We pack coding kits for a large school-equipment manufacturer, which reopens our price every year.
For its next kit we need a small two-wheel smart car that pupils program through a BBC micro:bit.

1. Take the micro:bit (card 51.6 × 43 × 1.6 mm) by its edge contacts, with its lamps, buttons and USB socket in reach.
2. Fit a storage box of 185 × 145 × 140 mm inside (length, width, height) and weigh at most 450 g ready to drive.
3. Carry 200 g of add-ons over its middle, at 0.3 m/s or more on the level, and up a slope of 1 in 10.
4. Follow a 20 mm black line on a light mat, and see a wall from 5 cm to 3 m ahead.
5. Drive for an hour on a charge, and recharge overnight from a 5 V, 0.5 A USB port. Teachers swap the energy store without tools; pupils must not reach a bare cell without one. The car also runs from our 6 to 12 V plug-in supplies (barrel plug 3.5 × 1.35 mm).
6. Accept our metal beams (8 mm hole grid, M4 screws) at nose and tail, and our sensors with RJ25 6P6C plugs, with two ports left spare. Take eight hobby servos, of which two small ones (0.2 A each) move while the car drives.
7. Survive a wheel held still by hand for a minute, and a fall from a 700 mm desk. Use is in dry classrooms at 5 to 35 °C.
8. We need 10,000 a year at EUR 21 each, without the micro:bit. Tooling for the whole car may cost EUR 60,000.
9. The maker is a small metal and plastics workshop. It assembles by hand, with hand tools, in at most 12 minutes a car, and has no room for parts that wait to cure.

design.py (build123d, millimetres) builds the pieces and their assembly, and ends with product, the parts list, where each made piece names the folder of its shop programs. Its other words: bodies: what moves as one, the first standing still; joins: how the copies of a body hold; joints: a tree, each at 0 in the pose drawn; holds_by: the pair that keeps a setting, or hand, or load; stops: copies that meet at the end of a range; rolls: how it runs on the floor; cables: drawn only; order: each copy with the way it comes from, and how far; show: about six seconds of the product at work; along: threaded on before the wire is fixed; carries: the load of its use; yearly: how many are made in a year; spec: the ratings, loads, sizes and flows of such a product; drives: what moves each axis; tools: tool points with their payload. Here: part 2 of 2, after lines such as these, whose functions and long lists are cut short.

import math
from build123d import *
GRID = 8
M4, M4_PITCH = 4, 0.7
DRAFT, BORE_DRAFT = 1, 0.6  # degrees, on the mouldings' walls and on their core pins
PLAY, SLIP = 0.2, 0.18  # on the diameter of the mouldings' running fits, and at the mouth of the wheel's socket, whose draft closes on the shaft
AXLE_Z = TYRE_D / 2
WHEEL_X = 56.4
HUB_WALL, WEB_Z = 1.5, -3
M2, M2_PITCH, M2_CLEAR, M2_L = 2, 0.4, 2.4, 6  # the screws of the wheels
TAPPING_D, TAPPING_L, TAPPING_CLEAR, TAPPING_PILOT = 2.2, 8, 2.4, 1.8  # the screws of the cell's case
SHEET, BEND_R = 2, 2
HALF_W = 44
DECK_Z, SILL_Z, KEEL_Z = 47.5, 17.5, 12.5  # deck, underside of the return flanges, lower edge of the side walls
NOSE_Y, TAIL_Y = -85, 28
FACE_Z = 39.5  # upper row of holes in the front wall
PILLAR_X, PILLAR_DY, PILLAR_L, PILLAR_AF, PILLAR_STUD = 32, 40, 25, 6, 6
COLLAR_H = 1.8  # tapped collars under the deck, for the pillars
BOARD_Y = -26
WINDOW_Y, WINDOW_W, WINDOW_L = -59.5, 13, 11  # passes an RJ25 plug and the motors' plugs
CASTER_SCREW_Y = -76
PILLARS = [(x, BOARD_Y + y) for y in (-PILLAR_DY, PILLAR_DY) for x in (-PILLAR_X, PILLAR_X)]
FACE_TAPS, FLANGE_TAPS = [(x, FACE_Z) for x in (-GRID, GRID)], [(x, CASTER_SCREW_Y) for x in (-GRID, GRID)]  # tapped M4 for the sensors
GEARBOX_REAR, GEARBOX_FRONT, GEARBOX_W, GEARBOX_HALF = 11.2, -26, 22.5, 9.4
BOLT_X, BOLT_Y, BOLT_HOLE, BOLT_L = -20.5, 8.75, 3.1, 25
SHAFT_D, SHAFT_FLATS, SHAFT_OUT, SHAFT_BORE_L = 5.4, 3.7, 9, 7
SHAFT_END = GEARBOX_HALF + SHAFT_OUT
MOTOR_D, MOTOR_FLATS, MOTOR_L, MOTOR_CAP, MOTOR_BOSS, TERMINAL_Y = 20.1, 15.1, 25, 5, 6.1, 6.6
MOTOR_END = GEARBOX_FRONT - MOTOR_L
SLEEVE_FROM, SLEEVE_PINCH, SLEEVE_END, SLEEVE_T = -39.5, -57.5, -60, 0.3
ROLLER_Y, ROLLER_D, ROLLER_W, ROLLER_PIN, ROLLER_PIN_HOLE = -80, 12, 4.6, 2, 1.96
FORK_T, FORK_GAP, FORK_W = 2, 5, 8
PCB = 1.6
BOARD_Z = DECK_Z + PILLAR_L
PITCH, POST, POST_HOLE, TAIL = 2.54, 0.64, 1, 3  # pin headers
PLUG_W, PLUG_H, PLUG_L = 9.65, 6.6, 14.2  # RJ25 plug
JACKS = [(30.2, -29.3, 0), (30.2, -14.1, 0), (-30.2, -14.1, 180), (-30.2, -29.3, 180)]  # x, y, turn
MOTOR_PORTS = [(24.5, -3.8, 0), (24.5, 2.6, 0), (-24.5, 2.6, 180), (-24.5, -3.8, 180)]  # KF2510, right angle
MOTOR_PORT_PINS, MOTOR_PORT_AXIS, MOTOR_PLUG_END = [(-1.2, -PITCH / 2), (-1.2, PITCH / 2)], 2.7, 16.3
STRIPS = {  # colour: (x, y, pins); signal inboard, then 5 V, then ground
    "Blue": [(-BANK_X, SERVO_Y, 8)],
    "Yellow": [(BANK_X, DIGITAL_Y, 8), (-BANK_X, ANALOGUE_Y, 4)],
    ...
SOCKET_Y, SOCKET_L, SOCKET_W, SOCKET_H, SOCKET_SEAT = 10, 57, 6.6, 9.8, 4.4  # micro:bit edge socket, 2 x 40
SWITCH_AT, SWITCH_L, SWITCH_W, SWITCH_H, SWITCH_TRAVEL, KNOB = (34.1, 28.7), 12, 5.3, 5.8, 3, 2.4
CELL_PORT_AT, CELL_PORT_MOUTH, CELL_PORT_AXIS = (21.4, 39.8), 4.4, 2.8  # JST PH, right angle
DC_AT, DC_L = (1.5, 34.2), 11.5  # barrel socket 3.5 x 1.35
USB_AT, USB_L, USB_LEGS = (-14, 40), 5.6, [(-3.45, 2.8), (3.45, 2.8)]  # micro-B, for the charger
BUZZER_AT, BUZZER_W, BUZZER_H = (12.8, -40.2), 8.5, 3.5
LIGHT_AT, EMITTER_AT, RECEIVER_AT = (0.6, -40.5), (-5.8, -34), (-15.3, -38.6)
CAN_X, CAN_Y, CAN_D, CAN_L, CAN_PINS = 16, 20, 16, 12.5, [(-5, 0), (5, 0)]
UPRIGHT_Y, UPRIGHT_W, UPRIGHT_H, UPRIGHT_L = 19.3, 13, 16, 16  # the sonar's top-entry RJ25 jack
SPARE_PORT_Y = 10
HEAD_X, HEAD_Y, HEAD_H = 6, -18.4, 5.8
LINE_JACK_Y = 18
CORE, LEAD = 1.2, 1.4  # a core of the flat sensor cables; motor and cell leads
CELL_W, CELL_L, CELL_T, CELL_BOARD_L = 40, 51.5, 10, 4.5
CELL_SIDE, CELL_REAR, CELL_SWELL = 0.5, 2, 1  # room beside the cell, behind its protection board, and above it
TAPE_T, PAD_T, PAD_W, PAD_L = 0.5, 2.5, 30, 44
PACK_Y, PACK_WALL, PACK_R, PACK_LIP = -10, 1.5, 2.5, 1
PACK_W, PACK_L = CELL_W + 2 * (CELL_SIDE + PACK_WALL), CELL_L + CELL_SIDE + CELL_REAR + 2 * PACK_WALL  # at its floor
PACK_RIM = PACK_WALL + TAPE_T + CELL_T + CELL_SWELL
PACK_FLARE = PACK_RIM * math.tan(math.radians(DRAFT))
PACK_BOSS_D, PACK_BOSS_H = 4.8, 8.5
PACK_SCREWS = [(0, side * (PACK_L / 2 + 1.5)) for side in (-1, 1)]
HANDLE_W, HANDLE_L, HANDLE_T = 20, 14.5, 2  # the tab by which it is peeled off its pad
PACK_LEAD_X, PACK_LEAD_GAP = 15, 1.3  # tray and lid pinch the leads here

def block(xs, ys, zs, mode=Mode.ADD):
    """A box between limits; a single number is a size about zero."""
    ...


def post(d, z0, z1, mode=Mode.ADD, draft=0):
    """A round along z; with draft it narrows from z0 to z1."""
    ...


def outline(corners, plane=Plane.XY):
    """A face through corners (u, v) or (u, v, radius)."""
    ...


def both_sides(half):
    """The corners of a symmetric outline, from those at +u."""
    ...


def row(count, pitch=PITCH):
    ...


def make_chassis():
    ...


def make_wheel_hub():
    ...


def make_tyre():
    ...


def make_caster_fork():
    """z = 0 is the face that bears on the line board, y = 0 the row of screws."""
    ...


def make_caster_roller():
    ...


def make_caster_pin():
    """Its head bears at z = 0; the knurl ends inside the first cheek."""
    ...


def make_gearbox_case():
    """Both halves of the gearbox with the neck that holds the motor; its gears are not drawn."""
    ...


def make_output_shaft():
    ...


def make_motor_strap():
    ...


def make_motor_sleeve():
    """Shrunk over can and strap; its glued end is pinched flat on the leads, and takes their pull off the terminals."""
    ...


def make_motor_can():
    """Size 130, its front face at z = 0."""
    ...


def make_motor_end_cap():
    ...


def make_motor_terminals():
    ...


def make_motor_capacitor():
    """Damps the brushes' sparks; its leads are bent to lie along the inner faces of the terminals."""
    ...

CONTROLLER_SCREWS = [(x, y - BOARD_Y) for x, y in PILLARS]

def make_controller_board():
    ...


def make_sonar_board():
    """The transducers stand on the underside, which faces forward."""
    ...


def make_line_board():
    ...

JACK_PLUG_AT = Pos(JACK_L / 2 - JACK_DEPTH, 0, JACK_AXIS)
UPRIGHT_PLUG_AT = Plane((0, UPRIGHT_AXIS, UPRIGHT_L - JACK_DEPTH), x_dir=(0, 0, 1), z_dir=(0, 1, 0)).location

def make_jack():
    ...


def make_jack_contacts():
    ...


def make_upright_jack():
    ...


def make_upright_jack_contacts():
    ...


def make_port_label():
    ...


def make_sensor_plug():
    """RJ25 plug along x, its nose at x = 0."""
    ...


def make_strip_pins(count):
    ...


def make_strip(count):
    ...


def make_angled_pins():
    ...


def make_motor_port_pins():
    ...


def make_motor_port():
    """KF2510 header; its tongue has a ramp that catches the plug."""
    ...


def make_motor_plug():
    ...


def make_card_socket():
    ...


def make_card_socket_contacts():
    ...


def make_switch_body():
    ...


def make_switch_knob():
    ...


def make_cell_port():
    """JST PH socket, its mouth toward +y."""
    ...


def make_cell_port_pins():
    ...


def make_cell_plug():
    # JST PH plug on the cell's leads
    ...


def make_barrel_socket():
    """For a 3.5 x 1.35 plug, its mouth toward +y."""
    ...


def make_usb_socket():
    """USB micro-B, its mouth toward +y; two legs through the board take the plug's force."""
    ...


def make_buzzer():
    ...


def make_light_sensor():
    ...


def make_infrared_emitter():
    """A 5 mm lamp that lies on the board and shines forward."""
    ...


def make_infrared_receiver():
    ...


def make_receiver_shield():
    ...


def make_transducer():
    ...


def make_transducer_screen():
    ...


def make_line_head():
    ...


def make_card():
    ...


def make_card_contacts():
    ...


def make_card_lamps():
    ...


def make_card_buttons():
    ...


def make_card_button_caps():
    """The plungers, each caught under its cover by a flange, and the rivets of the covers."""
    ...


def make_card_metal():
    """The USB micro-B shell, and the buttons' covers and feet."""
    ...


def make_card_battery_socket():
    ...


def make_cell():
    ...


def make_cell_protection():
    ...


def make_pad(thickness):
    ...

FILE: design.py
def pack_plan(inset, z=0):
    """The case's outline at its rim, drawn in by inset."""
    with BuildSketch(Plane.XY.offset(z)) as plan:
        RectangleRounded(PACK_W + 2 * (PACK_FLARE - inset), PACK_L + 2 * (PACK_FLARE - inset), max(PACK_R - inset, 0.5))
    return plan.sketch


def pack_ears(z=0):
    """Round the two screws, joined to the end walls."""
    with BuildSketch(Plane.XY.offset(z)) as ears:
        SlotCenterPoint((0, 0), PACK_SCREWS[1], PACK_BOSS_D)
    return ears.sketch


def pack_room():
    with BuildPart() as room:
        extrude(pack_plan(PACK_WALL, PACK_RIM), amount=PACK_WALL - PACK_RIM, taper=DRAFT)
        fillet(room.faces().sort_by(Axis.Z)[0].edges(), 0.6)
    return room.part


def make_cell_tray():
    rear, under = PACK_L / 2, PACK_RIM - HANDLE_T
    with BuildPart() as tray:
        extrude(pack_plan(0, PACK_RIM), amount=-PACK_RIM, taper=DRAFT)
        fillet(tray.faces().sort_by(Axis.Z)[0].edges(), 1.5)
        extrude(pack_ears(PACK_RIM), amount=-PACK_BOSS_H, taper=DRAFT)
        # the handle, with a rib under each edge and a bead for the fingertip
        handle = both_sides([(HANDLE_W / 2, rear - 1), (HANDLE_W / 2, rear + HANDLE_L, 3)])
        extrude(outline(handle, Plane.XY.offset(PACK_RIM)), amount=HANDLE_T, dir=(0, 0, -1))
        for side in (-1, 1):
            rib = [(rear - 1, under), (rear + HANDLE_L - 5, under), (rear - 1, under - 2.8)]
            extrude(outline(rib, Plane.YZ.offset(side * (HANDLE_W / 2 - 1.5))), amount=0.6, both=True)
        with BuildSketch(Plane.XY.offset(under)):
            with Locations((0, rear + HANDLE_L - 1.5)):
                SlotOverall(HANDLE_W - 6, 1.6)
        extrude(amount=-1, taper=10)
        add(pack_room(), mode=Mode.SUBTRACT)
        with Locations(*PACK_SCREWS):
            post(TAPPING_PILOT, PACK_RIM, PACK_RIM - PACK_BOSS_H + 1.2, Mode.SUBTRACT, BORE_DRAFT)
        chamfer([e for e in tray.edges().filter_by(GeomType.CIRCLE).group_by(Axis.Z)[-1] if e.is_closed], 0.3)
        with Locations((PACK_LEAD_X, rear)):
            block(3 * LEAD + 0.2, 3 * PACK_WALL, (PACK_RIM - PACK_LEAD_GAP, PACK_RIM), Mode.SUBTRACT)
    return tray.part


def make_cell_lid():
    """z = 0 lies on the tray's rim; the lip goes inside its wall."""
    with BuildPart() as lid:
        extrude(pack_plan(0), amount=PACK_WALL)
        extrude(pack_ears(), amount=PACK_WALL)
        extrude(pack_plan(PACK_WALL + PLAY / 2), amount=-PACK_LIP)
        chamfer(lid.faces().sort_by(Axis.Z)[0].edges(), 0.3)
        extrude(pack_plan(PACK_WALL + PLAY / 2 + PACK_LIP), amount=-PACK_LIP, mode=Mode.SUBTRACT)
        chamfer(lid.faces().sort_by(Axis.Z)[-1].edges(), 0.4)
        with Locations((PACK_LEAD_X, PACK_L / 2)):
            block(4 * LEAD, 4 * PACK_WALL, (-PACK_LIP, 0), Mode.SUBTRACT)
        with Locations(*PACK_SCREWS):
            post(TAPPING_CLEAR, 0, PACK_WALL, Mode.SUBTRACT)
    return lid.part


def make_pillar():
    with BuildPart() as pillar:
        post(1.17 * PILLAR_AF, 0, PILLAR_L)
        chamfer(pillar.edges().filter_by(GeomType.CIRCLE), 0.45)
        with BuildSketch():
            RegularPolygon(PILLAR_AF / 2, 6, major_radius=False)
        extrude(amount=PILLAR_L, mode=Mode.INTERSECT)
        post(M4, PILLAR_L - 9, PILLAR_L, Mode.SUBTRACT)
        post(M4, -PILLAR_STUD, 0)
        chamfer(pillar.edges().group_by(Axis.Z)[0], 0.4)
    return pillar.part


def make_button_screw():
    """ISO 7380 M4 x 8."""
    with BuildPart() as screw:
        with BuildSketch(Plane.XZ):
            with BuildLine():
                Polyline((1.6, 2.2), (0, 2.2), (0, -8), (1.55, -8), (2, -7.52), (2, 0), (3.8, 0), (3.8, 0.33))
                ThreePointArc((3.8, 0.33), (2.9, 1.5), (1.6, 2.2))
            make_face()
        revolve(axis=Axis.Z)
        with BuildSketch(Plane.XY.offset(2.2)):
            RegularPolygon(1.25, 6, major_radius=False)
        extrude(amount=-1.4, mode=Mode.SUBTRACT)
    return screw.part


def make_pan_screw(d, length, head_d, head_h, point):
    with BuildPart() as screw:
        tip = [(0.1 * d, -length), (d / 2, 0.8 * d - length)] if point else [(0.38 * d, -length), (d / 2, 0.12 * d - length)]
        revolve(outline([(0, head_h), (0, -length), *tip, (d / 2, 0), (head_d / 2, 0), (head_d / 2, head_h, 0.5 * head_h)], Plane.XZ), Axis.Z)
        block(0.55 * head_d, 0.2 * d, (0.4 * head_h, head_h), Mode.SUBTRACT)
        block(0.2 * d, 0.55 * head_d, (0.4 * head_h, head_h), Mode.SUBTRACT)
    return screw.part


def make_nut():
    """ISO 4032 M3."""
    with BuildPart() as nut:
        post(6.4, 0, 2.4)
        chamfer(nut.edges().filter_by(GeomType.CIRCLE), 0.4)
        with BuildSketch():
            RegularPolygon(2.75, 6, major_radius=False)
        extrude(amount=2.4, mode=Mode.INTERSECT)
        post(3, 0, 2.4, Mode.SUBTRACT)
    return nut.part


# ---------------------------------------------------------------- places

SIDES = {"left": 1, "right": -1}
GEARBOX_X = HALF_W - SHEET - GEARBOX_HALF
GEARMOTORS = [Plane((side * GEARBOX_X, 0, AXLE_Z), x_dir=(0, 1, 0), z_dir=(side, 0, 0)).location for side in SIDES.values()]
WHEELS = [at * Pos(0, 0, WHEEL_X - GEARBOX_X) for at in GEARMOTORS]
MOTOR_AT = Plane((GEARBOX_FRONT, 0, 0), x_dir=(0, 1, 0), z_dir=(1, 0, 0)).location
CONTROLLER = Pos(0, BOARD_Y, BOARD_Z)
SONAR = Plane((0, NOSE_Y - PCB, FACE_Z), x_dir=(-1, 0, 0), z_dir=(0, 1, 0)).location
LINE = Pos(0, CASTER_SCREW_Y, SILL_Z - PCB)
CARD = CONTROLLER * Pos(0, SOCKET_Y, PCB + SOCKET_SEAT) * Rot(90, 0, 0)
PACK = Pos(0, PACK_Y, DECK_Z + PAD_T)
CELL = PACK * Pos(0, (CELL_SIDE - CELL_REAR) / 2, PACK_WALL + TAPE_T)
ROLLER = Location((0, ROLLER_Y, ROLLER_D / 2), (0, 90, 0))


def on_top(board, x, y, turn=0):
    return board * Pos(x, y, PCB) * Rot(0, 0, turn)


def underneath(board, x, y, turn=0):
    return board * Pos(x, y, 0) * Rot(0, 0, turn) * Rot(180, 0, 0)


def strips(colour, count):
    return [on_top(CONTROLLER, x, y) for name in STRIPS if colour in (name, None) for x, y, pins in STRIPS[name] if pins == count]


ALL_JACKS = [on_top(CONTROLLER, *at) for at in JACKS] + [on_top(LINE, 0, LINE_JACK_Y, 90)]
SONAR_JACK = on_top(SONAR, 0, UPRIGHT_Y)
SENSOR_PLUGS = [ALL_JACKS[0] * JACK_PLUG_AT, ALL_JACKS[4] * JACK_PLUG_AT, ALL_JACKS[2] * JACK_PLUG_AT, SONAR_JACK * UPRIGHT_PLUG_AT]
PORTS = [on_top(CONTROLLER, *at) for at in MOTOR_PORTS]
CANS = [underneath(SONAR, x, CAN_Y) for x in (-CAN_X, CAN_X)]
SPARE_PORT = underneath(SONAR, 0, SPARE_PORT_Y, -90)
BUTTON_SCREWS = ([on_top(CONTROLLER, x, y) for x, y in CONTROLLER_SCREWS] + [underneath(SONAR, x, 0) for x in (-GRID, GRID)]
                 + [underneath(LINE, x, 0) * Pos(0, 0, FORK_T) for x in (-GRID, GRID)])

if __name__ == "__main__":
    hub, tyre, case, output, strap, sleeve = make_wheel_hub(), make_tyre(), make_gearbox_case(), make_output_shaft(), make_motor_strap(), make_motor_sleeve()
    can, end_cap, terminals, capacitor = make_motor_can(), make_motor_end_cap(), make_motor_terminals(), make_motor_capacitor()
    tapping_screw, bolt = make_pan_screw(TAPPING_D, TAPPING_L, 4.2, 1.8, True), make_pan_screw(3, BOLT_L, 5.6, 2.4, False)
    wheel_screw = make_pan_screw(M2, M2_L, 4, 1.6, False)
    nut, button_screw, pillar = make_nut(), make_button_screw(), make_pillar()
    jack, jack_contacts, sensor_plug = make_jack(), make_jack_contacts(), make_sensor_plug()
    port, port_pins, motor_plug = make_motor_port(), make_motor_port_pins(), make_motor_plug()
    strip, pins = {n: make_strip(n) for n in (3, 4, 5, 8)}, {n: make_strip_pins(n) for n in (4, 5, 8)}
    transducer, screen, line_head = make_transducer(), make_transducer_screen(), make_line_head()
    assembly = Compound(children=[
        make_chassis(),  # Chassis-1
        *[at * case for at in GEARMOTORS],  # Gearbox case
        *[at * output for at in GEARMOTORS],  # Output shaft
        *[at * MOTOR_AT * can for at in GEARMOTORS],  # Motor can
        *[at * MOTOR_AT * end_cap for at in GEARMOTORS],  # Motor end cap
        *[at * MOTOR_AT * terminals for at in GEARMOTORS],  # Motor terminals
        *[at * MOTOR_AT * capacitor for at in GEARMOTORS],  # Motor capacitor
        *[at * strap for at in GEARMOTORS],  # Motor strap
        *[at * sleeve for at in GEARMOTORS],  # Motor sleeve
        *[at * Pos(BOLT_X, y, GEARBOX_HALF + SHEET) * bolt for at in GEARMOTORS for y in (-BOLT_Y, BOLT_Y)],  # Motor screw
        *[at * Pos(BOLT_X, y, -GEARBOX_HALF) * Rot(180, 0, 0) * nut for at in GEARMOTORS for y in (-BOLT_Y, BOLT_Y)],  # Motor nut
        *[at * hub for at in WHEELS],  # Wheel hub
        *[at * tyre for at in WHEELS],  # Tyre
        *[at * Pos(0, 0, SHAFT_END + HUB_WALL) * wheel_screw for at in GEARMOTORS],  # Wheel screw
        LINE * make_caster_fork(),  # Caster fork-1
        ROLLER * make_caster_roller(),  # Caster roller-1
        ROLLER * Pos(0, 0, FORK_W / 2) * make_caster_pin(),  # Caster pin-1
        LINE * make_line_board(),  # Line board-1
        *[underneath(LINE, x, HEAD_Y) * line_head for x in (-HEAD_X, HEAD_X)],  # Line head
        SONAR * make_sonar_board(),  # Sonar board-1
        *[at * transducer for at in CANS],  # Transducer
        *[at * screen for at in CANS],  # Transducer screen
        SONAR_JACK * make_upright_jack(),  # Sonar jack-1
        SONAR_JACK * make_upright_jack_contacts(),  # Sonar jack contacts-1
        SONAR_JACK * Pos(0, UPRIGHT_H / 2, UPRIGHT_L / 2) * Rot(-90, 0, 0) * make_port_label(),  # Port label-1
        SPARE_PORT * strip[3],  # Angled strip-1
        SPARE_PORT * make_angled_pins(),  # Angled strip pins-1
        *[Pos(x, y, DECK_Z) * pillar for x, y in PILLARS],  # Pillar
        *[at * button_screw for at in BUTTON_SCREWS],  # Button screw
        Pos(0, PACK_Y, DECK_Z) * make_pad(PAD_T),  # Cell pad-1
        PACK * make_cell_tray(),  # Cell tray-1
        PACK * Pos(0, 0, PACK_RIM) * make_cell_lid(),  # Cell lid-1
        *[PACK * Pos(x, y, PACK_RIM + PACK_WALL) * tapping_screw for x, y in PACK_SCREWS],  # Cell screw
        CELL * Pos(0, -CELL_BOARD_L / 2, -TAPE_T) * make_pad(TAPE_T),  # Cell tape-1
        CELL * make_cell(),  # Cell-1
        CELL * make_cell_protection(),  # Cell protection-1
        CONTROLLER * make_controller_board(),  # Controller board-1
        *[at * jack for at in ALL_JACKS],  # Jack
        *[at * jack_contacts for at in ALL_JACKS],  # Jack contacts
        *[at * sensor_plug for at in SENSOR_PLUGS],  # Sensor plug
        *[at * port for at in PORTS],  # Motor port
        *[at * port_pins for at in PORTS],  # Motor port pins
        *[at * motor_plug for at in PORTS[:2]],  # Motor plug
        *[at * strip[8] for at in strips("Blue", 8)],  # Blue strip
        *[at * strip[8] for at in strips("Yellow", 8)],  # Yellow strip
        *[at * strip[8] for at in strips("Red", 8)],  # Red strip
        *[at * strip[8] for at in strips("Black", 8)],  # Black strip
        *[at * pins[8] for at in strips(None, 8)],  # Strip pins
        *[at * strip[4] for at in strips("Yellow", 4)],  # Short yellow strip
        *[at * strip[4] for at in strips("Red", 4)],  # Short red strip
        *[at * strip[4] for at in strips("Black", 4)],  # Short black strip
        *[at * pins[4] for at in strips(None, 4)],  # Short strip pins
        *[at * strip[5] for at in strips("Black", 5)],  # Stepper strip
        *[at * pins[5] for at in strips(None, 5)],  # Stepper strip pins
        on_top(CONTROLLER, 0, SOCKET_Y) * make_card_socket(),  # Card socket-1
        on_top(CONTROLLER, 0, SOCKET_Y) * make_card_socket_contacts(),  # Card socket contacts-1
        on_top(CONTROLLER, *SWITCH_AT) * make_switch_body(),  # Switch body-1
        on_top(CONTROLLER, *SWITCH_AT) * Pos(0, -SWITCH_TRAVEL / 2, 0) * make_switch_knob(),  # Switch knob-1
        on_top(CONTROLLER, *CELL_PORT_AT) * make_cell_port(),  # Cell port-1
        on_top(CONTROLLER, *CELL_PORT_AT) * make_cell_port_pins(),  # Cell port pins-1
        on_top(CONTROLLER, *CELL_PORT_AT) * make_cell_plug(),  # Cell plug-1
        on_top(CONTROLLER, *DC_AT) * make_barrel_socket(),  # Barrel socket-1
        on_top(CONTROLLER, *USB_AT) * make_usb_socket(),  # USB socket-1
        on_top(CONTROLLER, *BUZZER_AT) * make_buzzer(),  # Buzzer-1
        on_top(CONTROLLER, *LIGHT_AT) * make_light_sensor(),  # Light sensor-1
        on_top(CONTROLLER, *EMITTER_AT) * make_infrared_emitter(),  # Infrared emitter-1
        on_top(CONTROLLER, *RECEIVER_AT) * make_infrared_receiver(),  # Infrared receiver-1
        on_top(CONTROLLER, *RECEIVER_AT) * make_receiver_shield(),  # Receiver shield-1
        CARD * make_card(),  # Card-1
        CARD * make_card_contacts(),  # Card contacts-1
        CARD * make_card_lamps(),  # Card lamps-1
        CARD * make_card_buttons(),  # Card buttons-1
        CARD * make_card_button_caps(),  # Card button caps-1
        CARD * make_card_metal(),  # Card metal-1
        CARD * make_card_battery_socket(),  # Card battery socket-1
    ])


# ---------------------------------------------------------------- product

def flat_cable(way):
    """Six cores side by side along a way of (point, direction, the direction of its width)."""
    return [{"d": CORE, "finish": "black plastic",
             "through": [["frame", list(Vector(p) + Vector(across).normalized() * offset), list(ahead)] for p, ahead, across in way]}
            for _, offset in row(6, CORE)]


def wire(way, d, finishes):
    """Leads side by side along a way of (point, direction, half the step from one lead to the next)."""
    return [{"d": d, "finish": finish, "through": [["frame", list(Vector(p) + Vector(step) * side), list(ahead)] for p, ahead, step in way]}
            for side, finish in zip(range(1 - len(finishes), len(finishes), 2), finishes)]


def cable_end(plug):
    return tuple((plug * Pos(PLUG_L - 2, 0, 0)).position)


def motor_leads(port, side, way):
    """From a plug on the controller, along a way through the deck's window, and into the motor's sleeve."""
    plug = tuple((port * Pos(MOTOR_PLUG_END - 3, 0, MOTOR_PORT_AXIS)).position)
    motor = side * GEARBOX_X
    return wire([(plug, (1, 0, 0), (0, PITCH / 2, 0)), *way,
                 ((side * 26.5, -67.5, AXLE_Z), (side, 0, 0), (0, 0, -2.5)), ((motor, SLEEVE_END - 1, AXLE_Z), (0, 1, 0), (0, 0, -5.8)),
                 ((motor, MOTOR_END - 3, AXLE_Z), (0, 1, 0), (0, 0, -TERMINAL_Y))], LEAD, ("black plastic", "white plastic"))


X, Y, Z = (1, 0, 0), (0, 1, 0), (0, 0, 1)
CABLES = [
    # front left jack to the line sensor
    *flat_cable([(cable_end(SENSOR_PLUGS[0]), X, Y), ((52, -55.3, 78.5), (1, 0, -0.75), Y), ((61.5, -54.5, 66), (0.05, 0.2, -1), Y),
                 ((55, -51.5, 60), (-1, 0.25, -0.1), (0.2, 1, 0)), ((33, -48.5, 57), (-1, -0.1, -0.2), Y), ((14, -54.5, 52), (-1, -0.45, -0.2), (-0.45, 1, 0)),
                 ((2, WINDOW_Y, 46.5), (-0.4, 0, -1), Y), ((0, -54, 38.5), (0, 1, -0.4), (-1, 0, 0.4)), ((0, -40, 37), (0, 1, -0.1), (-1, 0, 0)),
                 ((0, -33.5, 31), (0, 0, -1), (-1, 0, 0)), ((0, -41, 25.5), (0, -1, 0), (-1, 0, 0)), (cable_end(SENSOR_PLUGS[1]), (0, -1, 0), (-1, 0, 0))]),
    # rear right jack to the ultrasonic sensor
    *flat_cable([(cable_end(SENSOR_PLUGS[2]), (-1, 0, 0), Y), ((-39, -40.1, 82), (-1, 0, -0.15), Y), ((-45, -40.5, 75), (0, 0, -1), Y),
                 ((-38, -41.5, 68), (1, -0.2, -0.1), Y), ((-24, -45, 66), (1, -0.2, -0.1), (0, 1, 0.8)), ((-10, -48.5, 64.5), (1, -0.35, -0.1), Z),
                 ((0, -56.5, 62.5), (0.1, -1, 0), (0.7, 0, 1)), ((0, -63, 61.4), (0, -1, 0), X), (cable_end(SENSOR_PLUGS[3]), (0, -1, 0), X)]),
    *motor_leads(PORTS[0], 1, [((48.5, -30.5, 77), X, (0, 0.8, 0)), ((53.5, -29.5, 72.5), (0, 0.4, -1), (0, 0.8, 0)), ((48.5, -27, 68), (-1, 0.2, 0), (0, 0.8, 0)),
                               ((33, -32, 66), (-1, -0.8, -0.3), (-0.5, 0.6, 0)), ((22, -43.5, 61.5), (-1, -0.6, -0.35), (-0.4, 0.65, 0)),
                               ((8, -48.5, 57.5), (-1, -0.35, -0.25), (-0.25, 0.75, 0)),
                               ((-1.5, -55, 54), (-0.5, -1, -0.5), (-0.7, 0.3, 0)), ((-3, -62, 47.5), (0, -0.5, -1), (-0.75, 0, 0)),
                               ((1, -66.5, 39), (1, -0.3, -0.7), (-0.45, 0, -0.6)), ((13, -68, 34.5), (1, 0, -0.25), (-0.2, 0, -0.8))]),
    *motor_leads(PORTS[1], -1, [((53.5, -24, 77.3), X, (0, 0.8, 0)), ((58.5, -23, 72.8), (0, 0.4, -1), (0, 0.8, 0)), ((53.5, -20.5, 68.3), (-1, 0.2, 0), (0, 0.8, 0)),
                                ((30, -25.5, 68.5), (-1, -0.5, 0), (-0.35, 0.7, 0)), ((15, -39.5, 67), (-1, -0.9, -0.3), (-0.5, 0.55, 0)),
                                ((2, -45.5, 60.5), (-1, -0.25, -0.6), (-0.2, 0.75, 0)),
                                ((-6.5, -50, 54), (-0.1, -1, -0.9), (-0.75, 0, 0)), ((-4, -56.5, 48), (0, -0.6, -1), (-0.7, 0.35, -0.2)),
                                ((-8, -60, 39.5), (-1, -0.3, -0.8), (-0.2, 0.8, -0.1)), ((-17, -64.5, 34), (-1, -0.5, -0.35), (0.1, 0.2, -0.8))]),
    # the cell's leads, the thermistor's in the middle
    *wire([(tuple(CELL.position + Vector(PACK_LEAD_X, CELL_L / 2 - CELL_BOARD_L + 1, CELL_T / 2 + 1.8)), (0, 0.3, 1), (LEAD / 2, 0, 0)),
           (tuple(PACK.position + Vector(PACK_LEAD_X, PACK_L / 2 - 0.5, PACK_RIM - PACK_LEAD_GAP / 2)), Y, (LEAD / 2, 0, 0)),
           ((19, 27.5, 69.5), (0.3, 0, 1), (0.9, 0, 0)), ((CELL_PORT_AT[0], 20.7, 76.9), (0, -1, 0), (1, 0, 0)),
           (tuple(on_top(CONTROLLER, *CELL_PORT_AT).position + Vector(0, CELL_PORT_MOUTH, CELL_PORT_AXIS)), (0, -1, 0), (1, 0, 0))], LEAD, ("black plastic", "white plastic", "red plastic")),
]


def made(folder, material, finish, **more):
    return {"folder": folder, "material": material, "finish": finish, **more}


def bought(name, material, finish, grams, **more):
    return {"bought": name, "material": material, "finish": finish, "grams": grams, **more}


def thread(male, start, end, d=M4, pitch=M4_PITCH):
    return {"male": male, "d": d, "pitch": pitch, "from": list(start), "to": list(end)}


def copies(name, *numbers):
    return [f"{name}-{n}" for n in numbers]


def put(names, way=None, travel=15):
    return {"put": names, "from": list(way), "travel": travel} if way else {"put": names}


def screwed(name, n):
    """The two copies that belong to the gearmotor n."""
    return copies(name, 2 * n - 1, 2 * n)


def drive_steps(name, n, side):
    out = (side, 0, 0)
    return [
        {"group": f"{name} gearmotor", "steps": [put([f"{part}-{n}" for part in GEARMOTOR_PARTS]), put([f"Motor capacitor-{n}"], (0, -1, 0), 8),
                                                 put([f"Motor sleeve-{n}"], (0, -1, 0), 20)]},
        {"put": [f"@{name} gearmotor"], "path": [[-side * 12, 0, 0], [0, -7, 0], [0, 0, -40]]},
        put(screwed("Motor screw", n), out, 30), put(screwed("Motor nut", n), (-side, 0, 0), 8),
        {"group": f"{name} wheel", "steps": [put([f"Wheel hub-{n}"]), put([f"Tyre-{n}"], out, 20)]},
        put([f"@{name} wheel"], out, 20), put([f"Wheel screw-{n}"], out, 32)]


DRIVES = [(name, n, side) for n, (name, side) in enumerate(SIDES.items(), 1)]
GEARMOTOR = "TT gear motor 1:48, 3-6 V, 200 rpm, 1 A stalled, steel shaft tapped M2 and locating peg on one side"
GEARMOTOR_PARTS = ("Gearbox case", "Output shaft", "Motor can", "Motor end cap", "Motor terminals", "Motor strap")
MICROBIT = "BBC micro:bit V1 microcontroller card, 3.3 V"
HEADER = "pin header 1x{}, 2.54 mm pitch, straight"
JACK, UPRIGHT = "RJ25 6P6C board jack, side entry", "RJ25 6P6C board jack, top entry"
PORT, PH = "KF2510 2-pin board header, right angle, 3 A", "JST PH 3-pin board socket, right angle, 2 A"
EDGE, SWITCH = "micro:bit edge socket, 2 x 40 contacts, 1.27 mm pitch, upright", "slide switch SPDT, 12 x 5.3, right angle, with detent, 12 V 3 A"
POUCH = "lithium polymer pouch cell 104050, 3.7 V, 2200 mAh, 2.2 A steady, 4.4 A peak, with protection board, thermistor and three leads"
SONIC, REMOTE = "ultrasonic transducer 40 kHz, 16 mm", "infrared remote receiver 38 kHz, shielded"
STRIP_UNITS = (list(zip(["Blue strip-1", "Yellow strip-1", *copies("Red strip", 1, 2), *copies("Black strip", 1, 2)], copies("Strip pins", *range(1, 7))))
               + list(zip(["Short yellow strip-1", "Short red strip-1", "Short black strip-1"], copies("Short strip pins", 1, 2, 3)))
               + list(zip(copies("Stepper strip", 1, 2), copies("Stepper strip pins", 1, 2))))
# each unit on the controller; its last copy is the one that is soldered
CONTROLLER_UNITS = [("Card socket-1", "Card socket contacts-1"), ("Cell port-1", "Cell port pins-1"), ("Buzzer-1",), *STRIP_UNITS,
                    *[(f"Motor port-{n}", f"Motor port pins-{n}") for n in range(1, 5)], *[(f"Jack-{n}", f"Jack contacts-{n}") for n in range(1, 5)],
                    ("Switch knob-1", "Switch body-1"), ("Barrel socket-1",), ("USB socket-1",), ("Light sensor-1",), ("Infrared emitter-1",), ("Receiver shield-1", "Infrared receiver-1")]
CARD_PARTS = [f"Card{part}-1" for part in ("", " contacts", " lamps", " buttons", " button caps", " metal", " battery socket")]

product = {
    "name": "Two-wheel micro:bit smart car",
    "yearly": 10000,
    "pieces": {
        "Chassis": made("chassis", "aluminium 5052-H32", "#00b0e6 anodised aluminium",
                        threads=[*[thread(False, (x, y, DECK_Z), (x, y, DECK_Z - SHEET - COLLAR_H)) for x, y in PILLARS],
                                 *[thread(False, (x, NOSE_Y, z), (x, NOSE_Y + SHEET, z)) for x, z in FACE_TAPS],
                                 *[thread(False, (x, y, SILL_Z), (x, y, SILL_Z + SHEET)) for x, y in FLANGE_TAPS]]),
        "Wheel hub": made("wheel_hub", "ABS", "white plastic"),
        "Tyre": made("tyre", "rubber NR", "black rubber"),
        "Cell tray": made("cell_tray", "ABS V0", "black plastic"),
        "Cell lid": made("cell_lid", "ABS V0", "black plastic"),
        "Caster fork": made("caster_fork", "PA6", "white plastic"),
        "Caster roller": made("caster_roller", "acetal (POM)", "white plastic"),
        "Controller board": made("controller_board", "FR4", "white plastic"),
        "Sonar board": made("sonar_board", "FR4", "#2b2b2d plastic"),
        "Line board": made("line_board", "FR4", "black plastic"),
        "Gearbox case": bought(GEARMOTOR, "abs", "#f5d312 plastic", 11),
        "Output shaft": bought(GEARMOTOR, "steel", "zinc steel", 4.2,
                               threads=[thread(False, (0, 0, SHAFT_END), (0, 0, SHAFT_END - SHAFT_BORE_L), M2, M2_PITCH)]),
        "Motor can": bought(GEARMOTOR, "steel", "zinc steel", 15.8),
        "Motor end cap": bought(GEARMOTOR, "nylon", "black plastic", 1.2),
        "Motor terminals": bought(GEARMOTOR, "brass", "brass", 0.04),
        "Motor strap": bought(GEARMOTOR, "pp", "clear", 0.4, flexible=True),
        "Motor capacitor": bought("ceramic capacitor 100 nF 50 V, axial leads", "ceramic", "yellow plastic", 0.1),
        "Motor sleeve": bought("heat-shrink sleeve 22 mm, polyolefin, glue-lined", "polyolefin", "black plastic", 0.4, flexible=True),
        "Caster pin": bought("headed axle pin 2 x 8, knurled under the head", "steel", "nickel", 0.25),
        "Wheel screw": {"bought": f"ISO7045 M2x{M2_L}"},  # with a dry locking patch
        "Cell screw": {"bought": f"TAPPING {TAPPING_D}x{TAPPING_L}"},
        "Motor screw": {"bought": f"ISO7045 M3x{BOLT_L}"},  # with a dry locking patch where the nut sits; its end stands 1.8 out of the nut
        "Motor nut": {"bought": "ISO4032 M3"},
        "Button screw": {"bought": "ISO7380 M4x8", "finish": "nickel"},
        "Pillar": bought("male-female hexagon standoff M4 x 25 + 6, 6 across flats, brass", "brass", "brass", 6.2,
                         threads=[thread(True, (0, 0, 0), (0, 0, -PILLAR_STUD)), thread(False, (0, 0, PILLAR_L), (0, 0, PILLAR_L - 9))]),
        "Cell": bought(POUCH, "foil pouch, lithium polymer", "silver foil", 41),
        "Cell protection": bought(POUCH, "circuit board and thermistor under polyimide tape", "yellow tape", 1),
        "Cell pad": bought("self-adhesive hook-and-loop pad 30 x 44", "nylon fabric", "black fabric", 1),
        "Cell tape": bought("double-sided foam tape 30 x 44 x 0.5", "foam", "white foam", 0.2),
        "Cell plug": bought("JST PH 3-pin plug, 2 A", "nylon", "white plastic", 0.15),
        "Cell port": bought(PH, "nylon", "#efe6cf plastic", 0.25),
        "Cell port pins": bought(PH, "brass", "tin", 0.04),
        "Jack": bought(JACK, "pbt", "#1e1e20 plastic", 1.8),
        "Jack contacts": bought(JACK, "phosphor bronze", "gold", 0.1),
        "Sonar jack": bought(UPRIGHT, "pbt", "#1e1e20 plastic", 3),
        "Sonar jack contacts": bought(UPRIGHT, "phosphor bronze", "gold", 0.1),
        "Port label": bought("self-adhesive port label 12 x 14.5", "pvc", "#f8e92f plastic", 0.03),
        "Sensor plug": bought("RJ25 6P6C latching plug", "pc", "clear", 1.1),
        "Motor port": bought(PORT, "nylon", "white plastic", 0.15),
        "Motor port pins": bought(PORT, "brass", "tin", 0.12),
        "Motor plug": bought("KF2510 2-pin keyed plug, 3 A", "nylon", "white plastic", 0.4),
        "Blue strip": bought(HEADER.format(8), "pbt", "#1580d0 plastic", 0.16),
        "Yellow strip": bought(HEADER.format(8), "pbt", "#f2cd2c plastic", 0.16),
        "Red strip": bought(HEADER.format(8), "pbt", "#d8261c plastic", 0.16),
        "Black strip": bought(HEADER.format(8), "pbt", "black plastic", 0.16),
        "Strip pins": bought(HEADER.format(8), "brass", "gold", 0.32),
        "Short yellow strip": bought(HEADER.format(4), "pbt", "#f2cd2c plastic", 0.08),
        "Short red strip": bought(HEADER.format(4), "pbt", "#d8261c plastic", 0.08),
        "Short black strip": bought(HEADER.format(4), "pbt", "black plastic", 0.08),
        "Short strip pins": bought(HEADER.format(4), "brass", "gold", 0.16),
        "Stepper strip": bought(HEADER.format(5), "pbt", "black plastic", 0.1),
        "Stepper strip pins": bought(HEADER.format(5), "brass", "gold", 0.2),
        "Angled strip": bought("right-angle pin strip, 3 ways at 2.54, bent beyond the bar", "pbt", "black plastic", 0.06),
        "Angled strip pins": bought("right-angle pin strip, 3 ways at 2.54, bent beyond the bar", "brass", "gold", 0.16),
        "Card socket": bought(EDGE, "pa6", "#2a2b2f plastic", 2.8),
        "Card socket contacts": bought(EDGE, "phosphor bronze", "gold", 0.9, flexible=True),
        "Switch body": bought(SWITCH, "steel", "nickel", 0.9),
        "Switch knob": bought(SWITCH, "pom", "black plastic", 0.14),
        "Barrel socket": bought("DC barrel socket 3.5 x 1.35, for boards, 12 V 2 A", "pbt", "black plastic", 0.7),
        "USB socket": bought("USB micro-B board socket, shell with legs through the board", "steel", "nickel", 0.4),
        "Buzzer": bought("magnetic buzzer 8.5 x 8.5, 3.6 V", "lcp", "#3c3c40 plastic", 0.5),
        "Light sensor": bought("ambient light phototransistor, 5 mm", "epoxy", "clear", 0.2),
        "Infrared emitter": bought("infrared LED 5 mm, 940 nm", "epoxy", "clear", 0.3),
        "Infrared receiver": bought(REMOTE, "epoxy", "black plastic", 0.35),
        "Receiver shield": bought(REMOTE, "steel", "nickel", 0.2),
        "Transducer": bought(SONIC, "aluminium", "#1b1a1c paint", 2.3),
        "Transducer screen": bought(SONIC, "steel", "#33332f paint", 0.1),
        "Line head": bought("reflective infrared sensor, 3 mm lamp and phototransistor in a holder 8.8 x 4.4", "pc", "#3a3a3c plastic", 0.3),
        "Card": bought(MICROBIT, "FR4", "#1d1e20 plastic", 6.8),
        "Card contacts": bought(MICROBIT, "copper", "gold", 0.25),
        "Card lamps": bought(MICROBIT, "epoxy", "#d9d6cc plastic", 0.05),
        "Card buttons": bought(MICROBIT, "pa6", "#5a3a32 plastic", 0.6),
        "Card button caps": bought(MICROBIT, "pa6", "black plastic", 0.05),
        "Card metal": bought(MICROBIT, "steel", "nickel", 0.6),
        "Card battery socket": bought(MICROBIT, "nylon", "#efe6cf plastic", 0.3),
    },
    "bodies": {
        "frame": ["Chassis-1"],
        **{f"{name} wheel": [f"{part}-{n}" for part in ("Output shaft", "Wheel hub", "Tyre", "Wheel screw")] for name, n, _ in DRIVES},
        "caster": ["Caster roller-1"],
        "switch": ["Switch knob-1"],
    },

    "joins": [
        *[[f"{a}-{n}", f"{b}-{n}", how] for n in (1, 2) for a, b, how in (
            ("Motor plug", "Motor port", "snap"),
            ("Motor capacitor", "Motor terminals", "solder"),
            ("Motor sleeve", "Motor can", "press"),  # shrunk on with hot air
            ("Tyre", "Wheel hub", "press"))],  # stretched over the rim, which then lies in its groove
        ["Caster pin-1", "Caster fork-1", "press"],
        *[[f"Jack contacts-{n}", f"Jack-{n}", "press"] for n in range(1, 6)], ["Sonar jack contacts-1", "Sonar jack-1", "press"],
        *[[pins, strip, "press"] for strip, pins in [*STRIP_UNITS, ("Angled strip-1", "Angled strip pins-1")]],
        *[[f"Motor port pins-{n}", f"Motor port-{n}", "press"] for n in range(1, 5)],
        *[[unit[-1], "Controller board-1", "solder"] for unit in CONTROLLER_UNITS],
        *[[part, "Sonar board-1", "solder"] for part in ("Transducer-1", "Transducer-2", "Sonar jack contacts-1", "Angled strip pins-1")],
        *[[part, "Line board-1", "solder"] for part in ("Line head-1", "Line head-2", "Jack contacts-5")],
        *[[f"Sensor plug-{n}", jack, "snap"] for n, jack in enumerate(("Jack-1", "Jack-5", "Jack-3", "Sonar jack-1"), 1)],
        ["Cell plug-1", "Cell port-1", "snap"],
        ["Card-1", "Card socket contacts-1", "clamp"],  # it stands in the slot, held by the friction of 80 contact springs
        ["Cell protection-1", "Cell-1", "solder"],  # the cell's tabs are spot-welded to it
        *[[f"Card {part}-1", "Card-1", "solder"] for part in ("lamps", "buttons", "metal", "battery socket")],
        ["Port label-1", "Sonar jack-1", "glue"], ["Cell pad-1", "Chassis-1", "glue"],
        ["Cell tape-1", "Cell tray-1", "glue"], ["Cell-1", "Cell tape-1", "glue"],
        ["Cell tray-1", "Cell pad-1", "glue"],
    ],
    "joints": [
        *[{"name": f"{name} wheel", "type": "hinge", "on": "frame", "moves": f"{name} wheel", "at": [side * GEARBOX_X, 0, AXLE_Z], "axis": list(X)}
          for name, _, side in DRIVES],
        {"name": "caster", "type": "hinge", "on": "frame", "moves": "caster", "at": list(ROLLER.position), "axis": list(X)},
        {"name": "power switch", "type": "slide", "on": "frame", "moves": "switch", "at": list(on_top(CONTROLLER, *SWITCH_AT).position), "axis": list(Y),
         "range": [0, SWITCH_TRAVEL], "holds_by": ["Switch knob-1", "Switch body-1"]},
    ],
    "stops": [{"joint": "power switch", "at": at, "between": ["Switch knob-1", "Switch body-1"]} for at in (0, SWITCH_TRAVEL)],
    # At 6 V the gearmotor gives 200 rpm on 0.16 A, and 0.08 N m stalled on 1 A. The figures here are those on the cell: 3.45 V reach the motor,
    # which is 115 rpm (0.39 m/s) unloaded; the bridge limits it to 0.47 A, which is 0.03 N m, about what the tyre grips; 0.02 N m take 0.37 A.
    "drives": [{"joint": f"{name} wheel", "by": [f"Gearbox case-{n}", f"Output shaft-{n}"], "rated": 0.02, "peak": 0.03, "speed": 690, "brake": False}
               for name, n, _ in DRIVES],
    "rolls": {"along": [0, -1, 0], "wheels": [["left wheel", "Tyre-1"], ["right wheel", "Tyre-2"], ["caster", "Caster roller-1"]]},
    "tools": [{"on": "Chassis-1", "at": [0, BOARD_Y, DECK_Z], "payload_kg": 0.2}],
    "carries": [{"on": ["Chassis-1"], "newtons": 2}],
    # Rails
    #   cell    3.7 V, 2200 mAh, through its protection board, the JST PH plug and a resettable fuse that holds 2 A and passes starting peaks
    #   barrel  6 to 12 V, through a resettable 2 A fuse and a diode, stepped down to 5 V, 2 A; it feeds VM and the charger, and cuts the cell off VM
    #   USB     5 V, through a diode, for the charger alone
    #   charger 0.45 A; it stops when the thermistor shows the cell outside its maker's limits, or when the thermistor's lead is open
    #   VM      3.7 V from the cell or 4.6 V from the barrel plug, through the slide switch, which stops the drives; a 5.6 V zener clamps it against pushed motors
    #   5 V     step-up from VM behind a resettable 0.75 A fuse; the car takes 0.5 A at most: jacks, signal headers, lamps, buzzer, emitter, 3.3 V
    #   servo   5 V from a second step-up, with 220 uF and a resettable 1.1 A fuse, for the servo bank alone, so that servos can't pull the card's rail down
    #   3.3 V   regulator from 5 V, 0.1 A: card, PWM chip, light sensor, infrared receiver
    # Loads
    #   left motor    limited to 0.47 A, which is 1.3 W in a blocked motor; DRV8833 bridge A, 1.5 A; front left motor port, pair through the deck's window
    #   right motor   the same on bridge B; rear left motor port, pair through the deck's window; each motor has 100 nF across its terminals
    #   line sensor   5 V, 50 mA; P13 and P14 through level shifters; front left jack, flat cable through the deck's window
    #   ultrasonic    5 V, 25 mA; P16 through a level shifter; rear right jack, flat cable under the controller
    #   spare inputs  P1 to P4 on the other two jacks and the analogue bank, through dividers that make 3.2 V of 5 V
    #   servos        none comes with the car; beside card and sensors, the cell's steady 2 A leave them 1 A, or 0.55 A with both wheels at their rated torque
    # There are no brakes, encoders or fans.
    "cables": CABLES,
    "order": [
        put(["Chassis-1"]),
        *[step for drive in DRIVES for step in drive_steps(*drive)],
        {"group": "line sensor", "steps": [put(["Line board-1"]), put(copies("Line head", 1, 2), (0, 0, -1), 8), put(["Jack-5", "Jack contacts-5"], Z, 8),
                                           put(["Sensor plug-2"], Y)]},
        put(["@line sensor"], (0, 0, -1), 25),
        {"group": "caster", "steps": [put(["Caster fork-1"]), put(["Caster roller-1"], (0, 0, -1), 12), put(["Caster pin-1"], X, 12)]},
        put(["@caster"], (0, 0, -1)), put(copies("Button screw", 7, 8), (0, 0, -1), 22),
        {"group": "ultrasonic sensor", "steps": [
            put(["Sonar board-1"]), put(["Sonar jack-1", "Sonar jack contacts-1"], Y, 8), put(["Port label-1"], Z, 5),
            put(["Angled strip-1", "Angled strip pins-1"], (0, -1, 0), 8), *[put([f"Transducer-{n}", f"Transducer screen-{n}"], (0, -1, 0), 8) for n in (1, 2)],
            put(["Sensor plug-4"], Y)]},
        put(["@ultrasonic sensor"], Z, 30), put(copies("Button screw", 5, 6), (0, -1, 0), 24),
        put(copies("Pillar", 1, 2, 3, 4), Z, 10), put(["Cell pad-1"], Z, 30),
        {"group": "controller", "steps": [put(["Controller board-1"]), *[put(list(unit), Z, 20) for unit in CONTROLLER_UNITS]]},
        put(["@controller"], Z, 20), put(copies("Button screw", 1, 2, 3, 4), Z, 25),
        put(["Motor plug-1", "Motor plug-2", "Sensor plug-1"], X), put(["Sensor plug-3"], (-1, 0, 0)),
        {"group": "cell pack", "steps": [put(["Cell tray-1"]), put(["Cell tape-1"], Z), put(["Cell-1", "Cell protection-1"], Z), put(["Cell lid-1"], Z, 5),
                                         put(copies("Cell screw", 1, 2), Z, 12)]},
        # the closed pack is changed from the rear by its handle; the cell comes out of it only with a screwdriver
        {"put": ["@cell pack"], "path": [[0, 0, 2], [0, 75, 0]]}, put(["Cell plug-1"], Y, 10),
        put(CARD_PARTS, Z, 12),
    ],
    "show": [{"move": {"power switch": SWITCH_TRAVEL}, "seconds": 0.5}, {"light": True, "seconds": 0.4}, {"move": {"roll": 260}, "seconds": 1.8},
             {"move": {"roll": 130}, "seconds": 1}, {"move": {"roll": 220}, "seconds": 1}, {"move": {"roll": 0}, "seconds": 1.5}],
    # the mass is an estimate for the car with its cell
    "spec": {"grams": 410, "size": [164, 129, 123], "volts": 3.7},
}
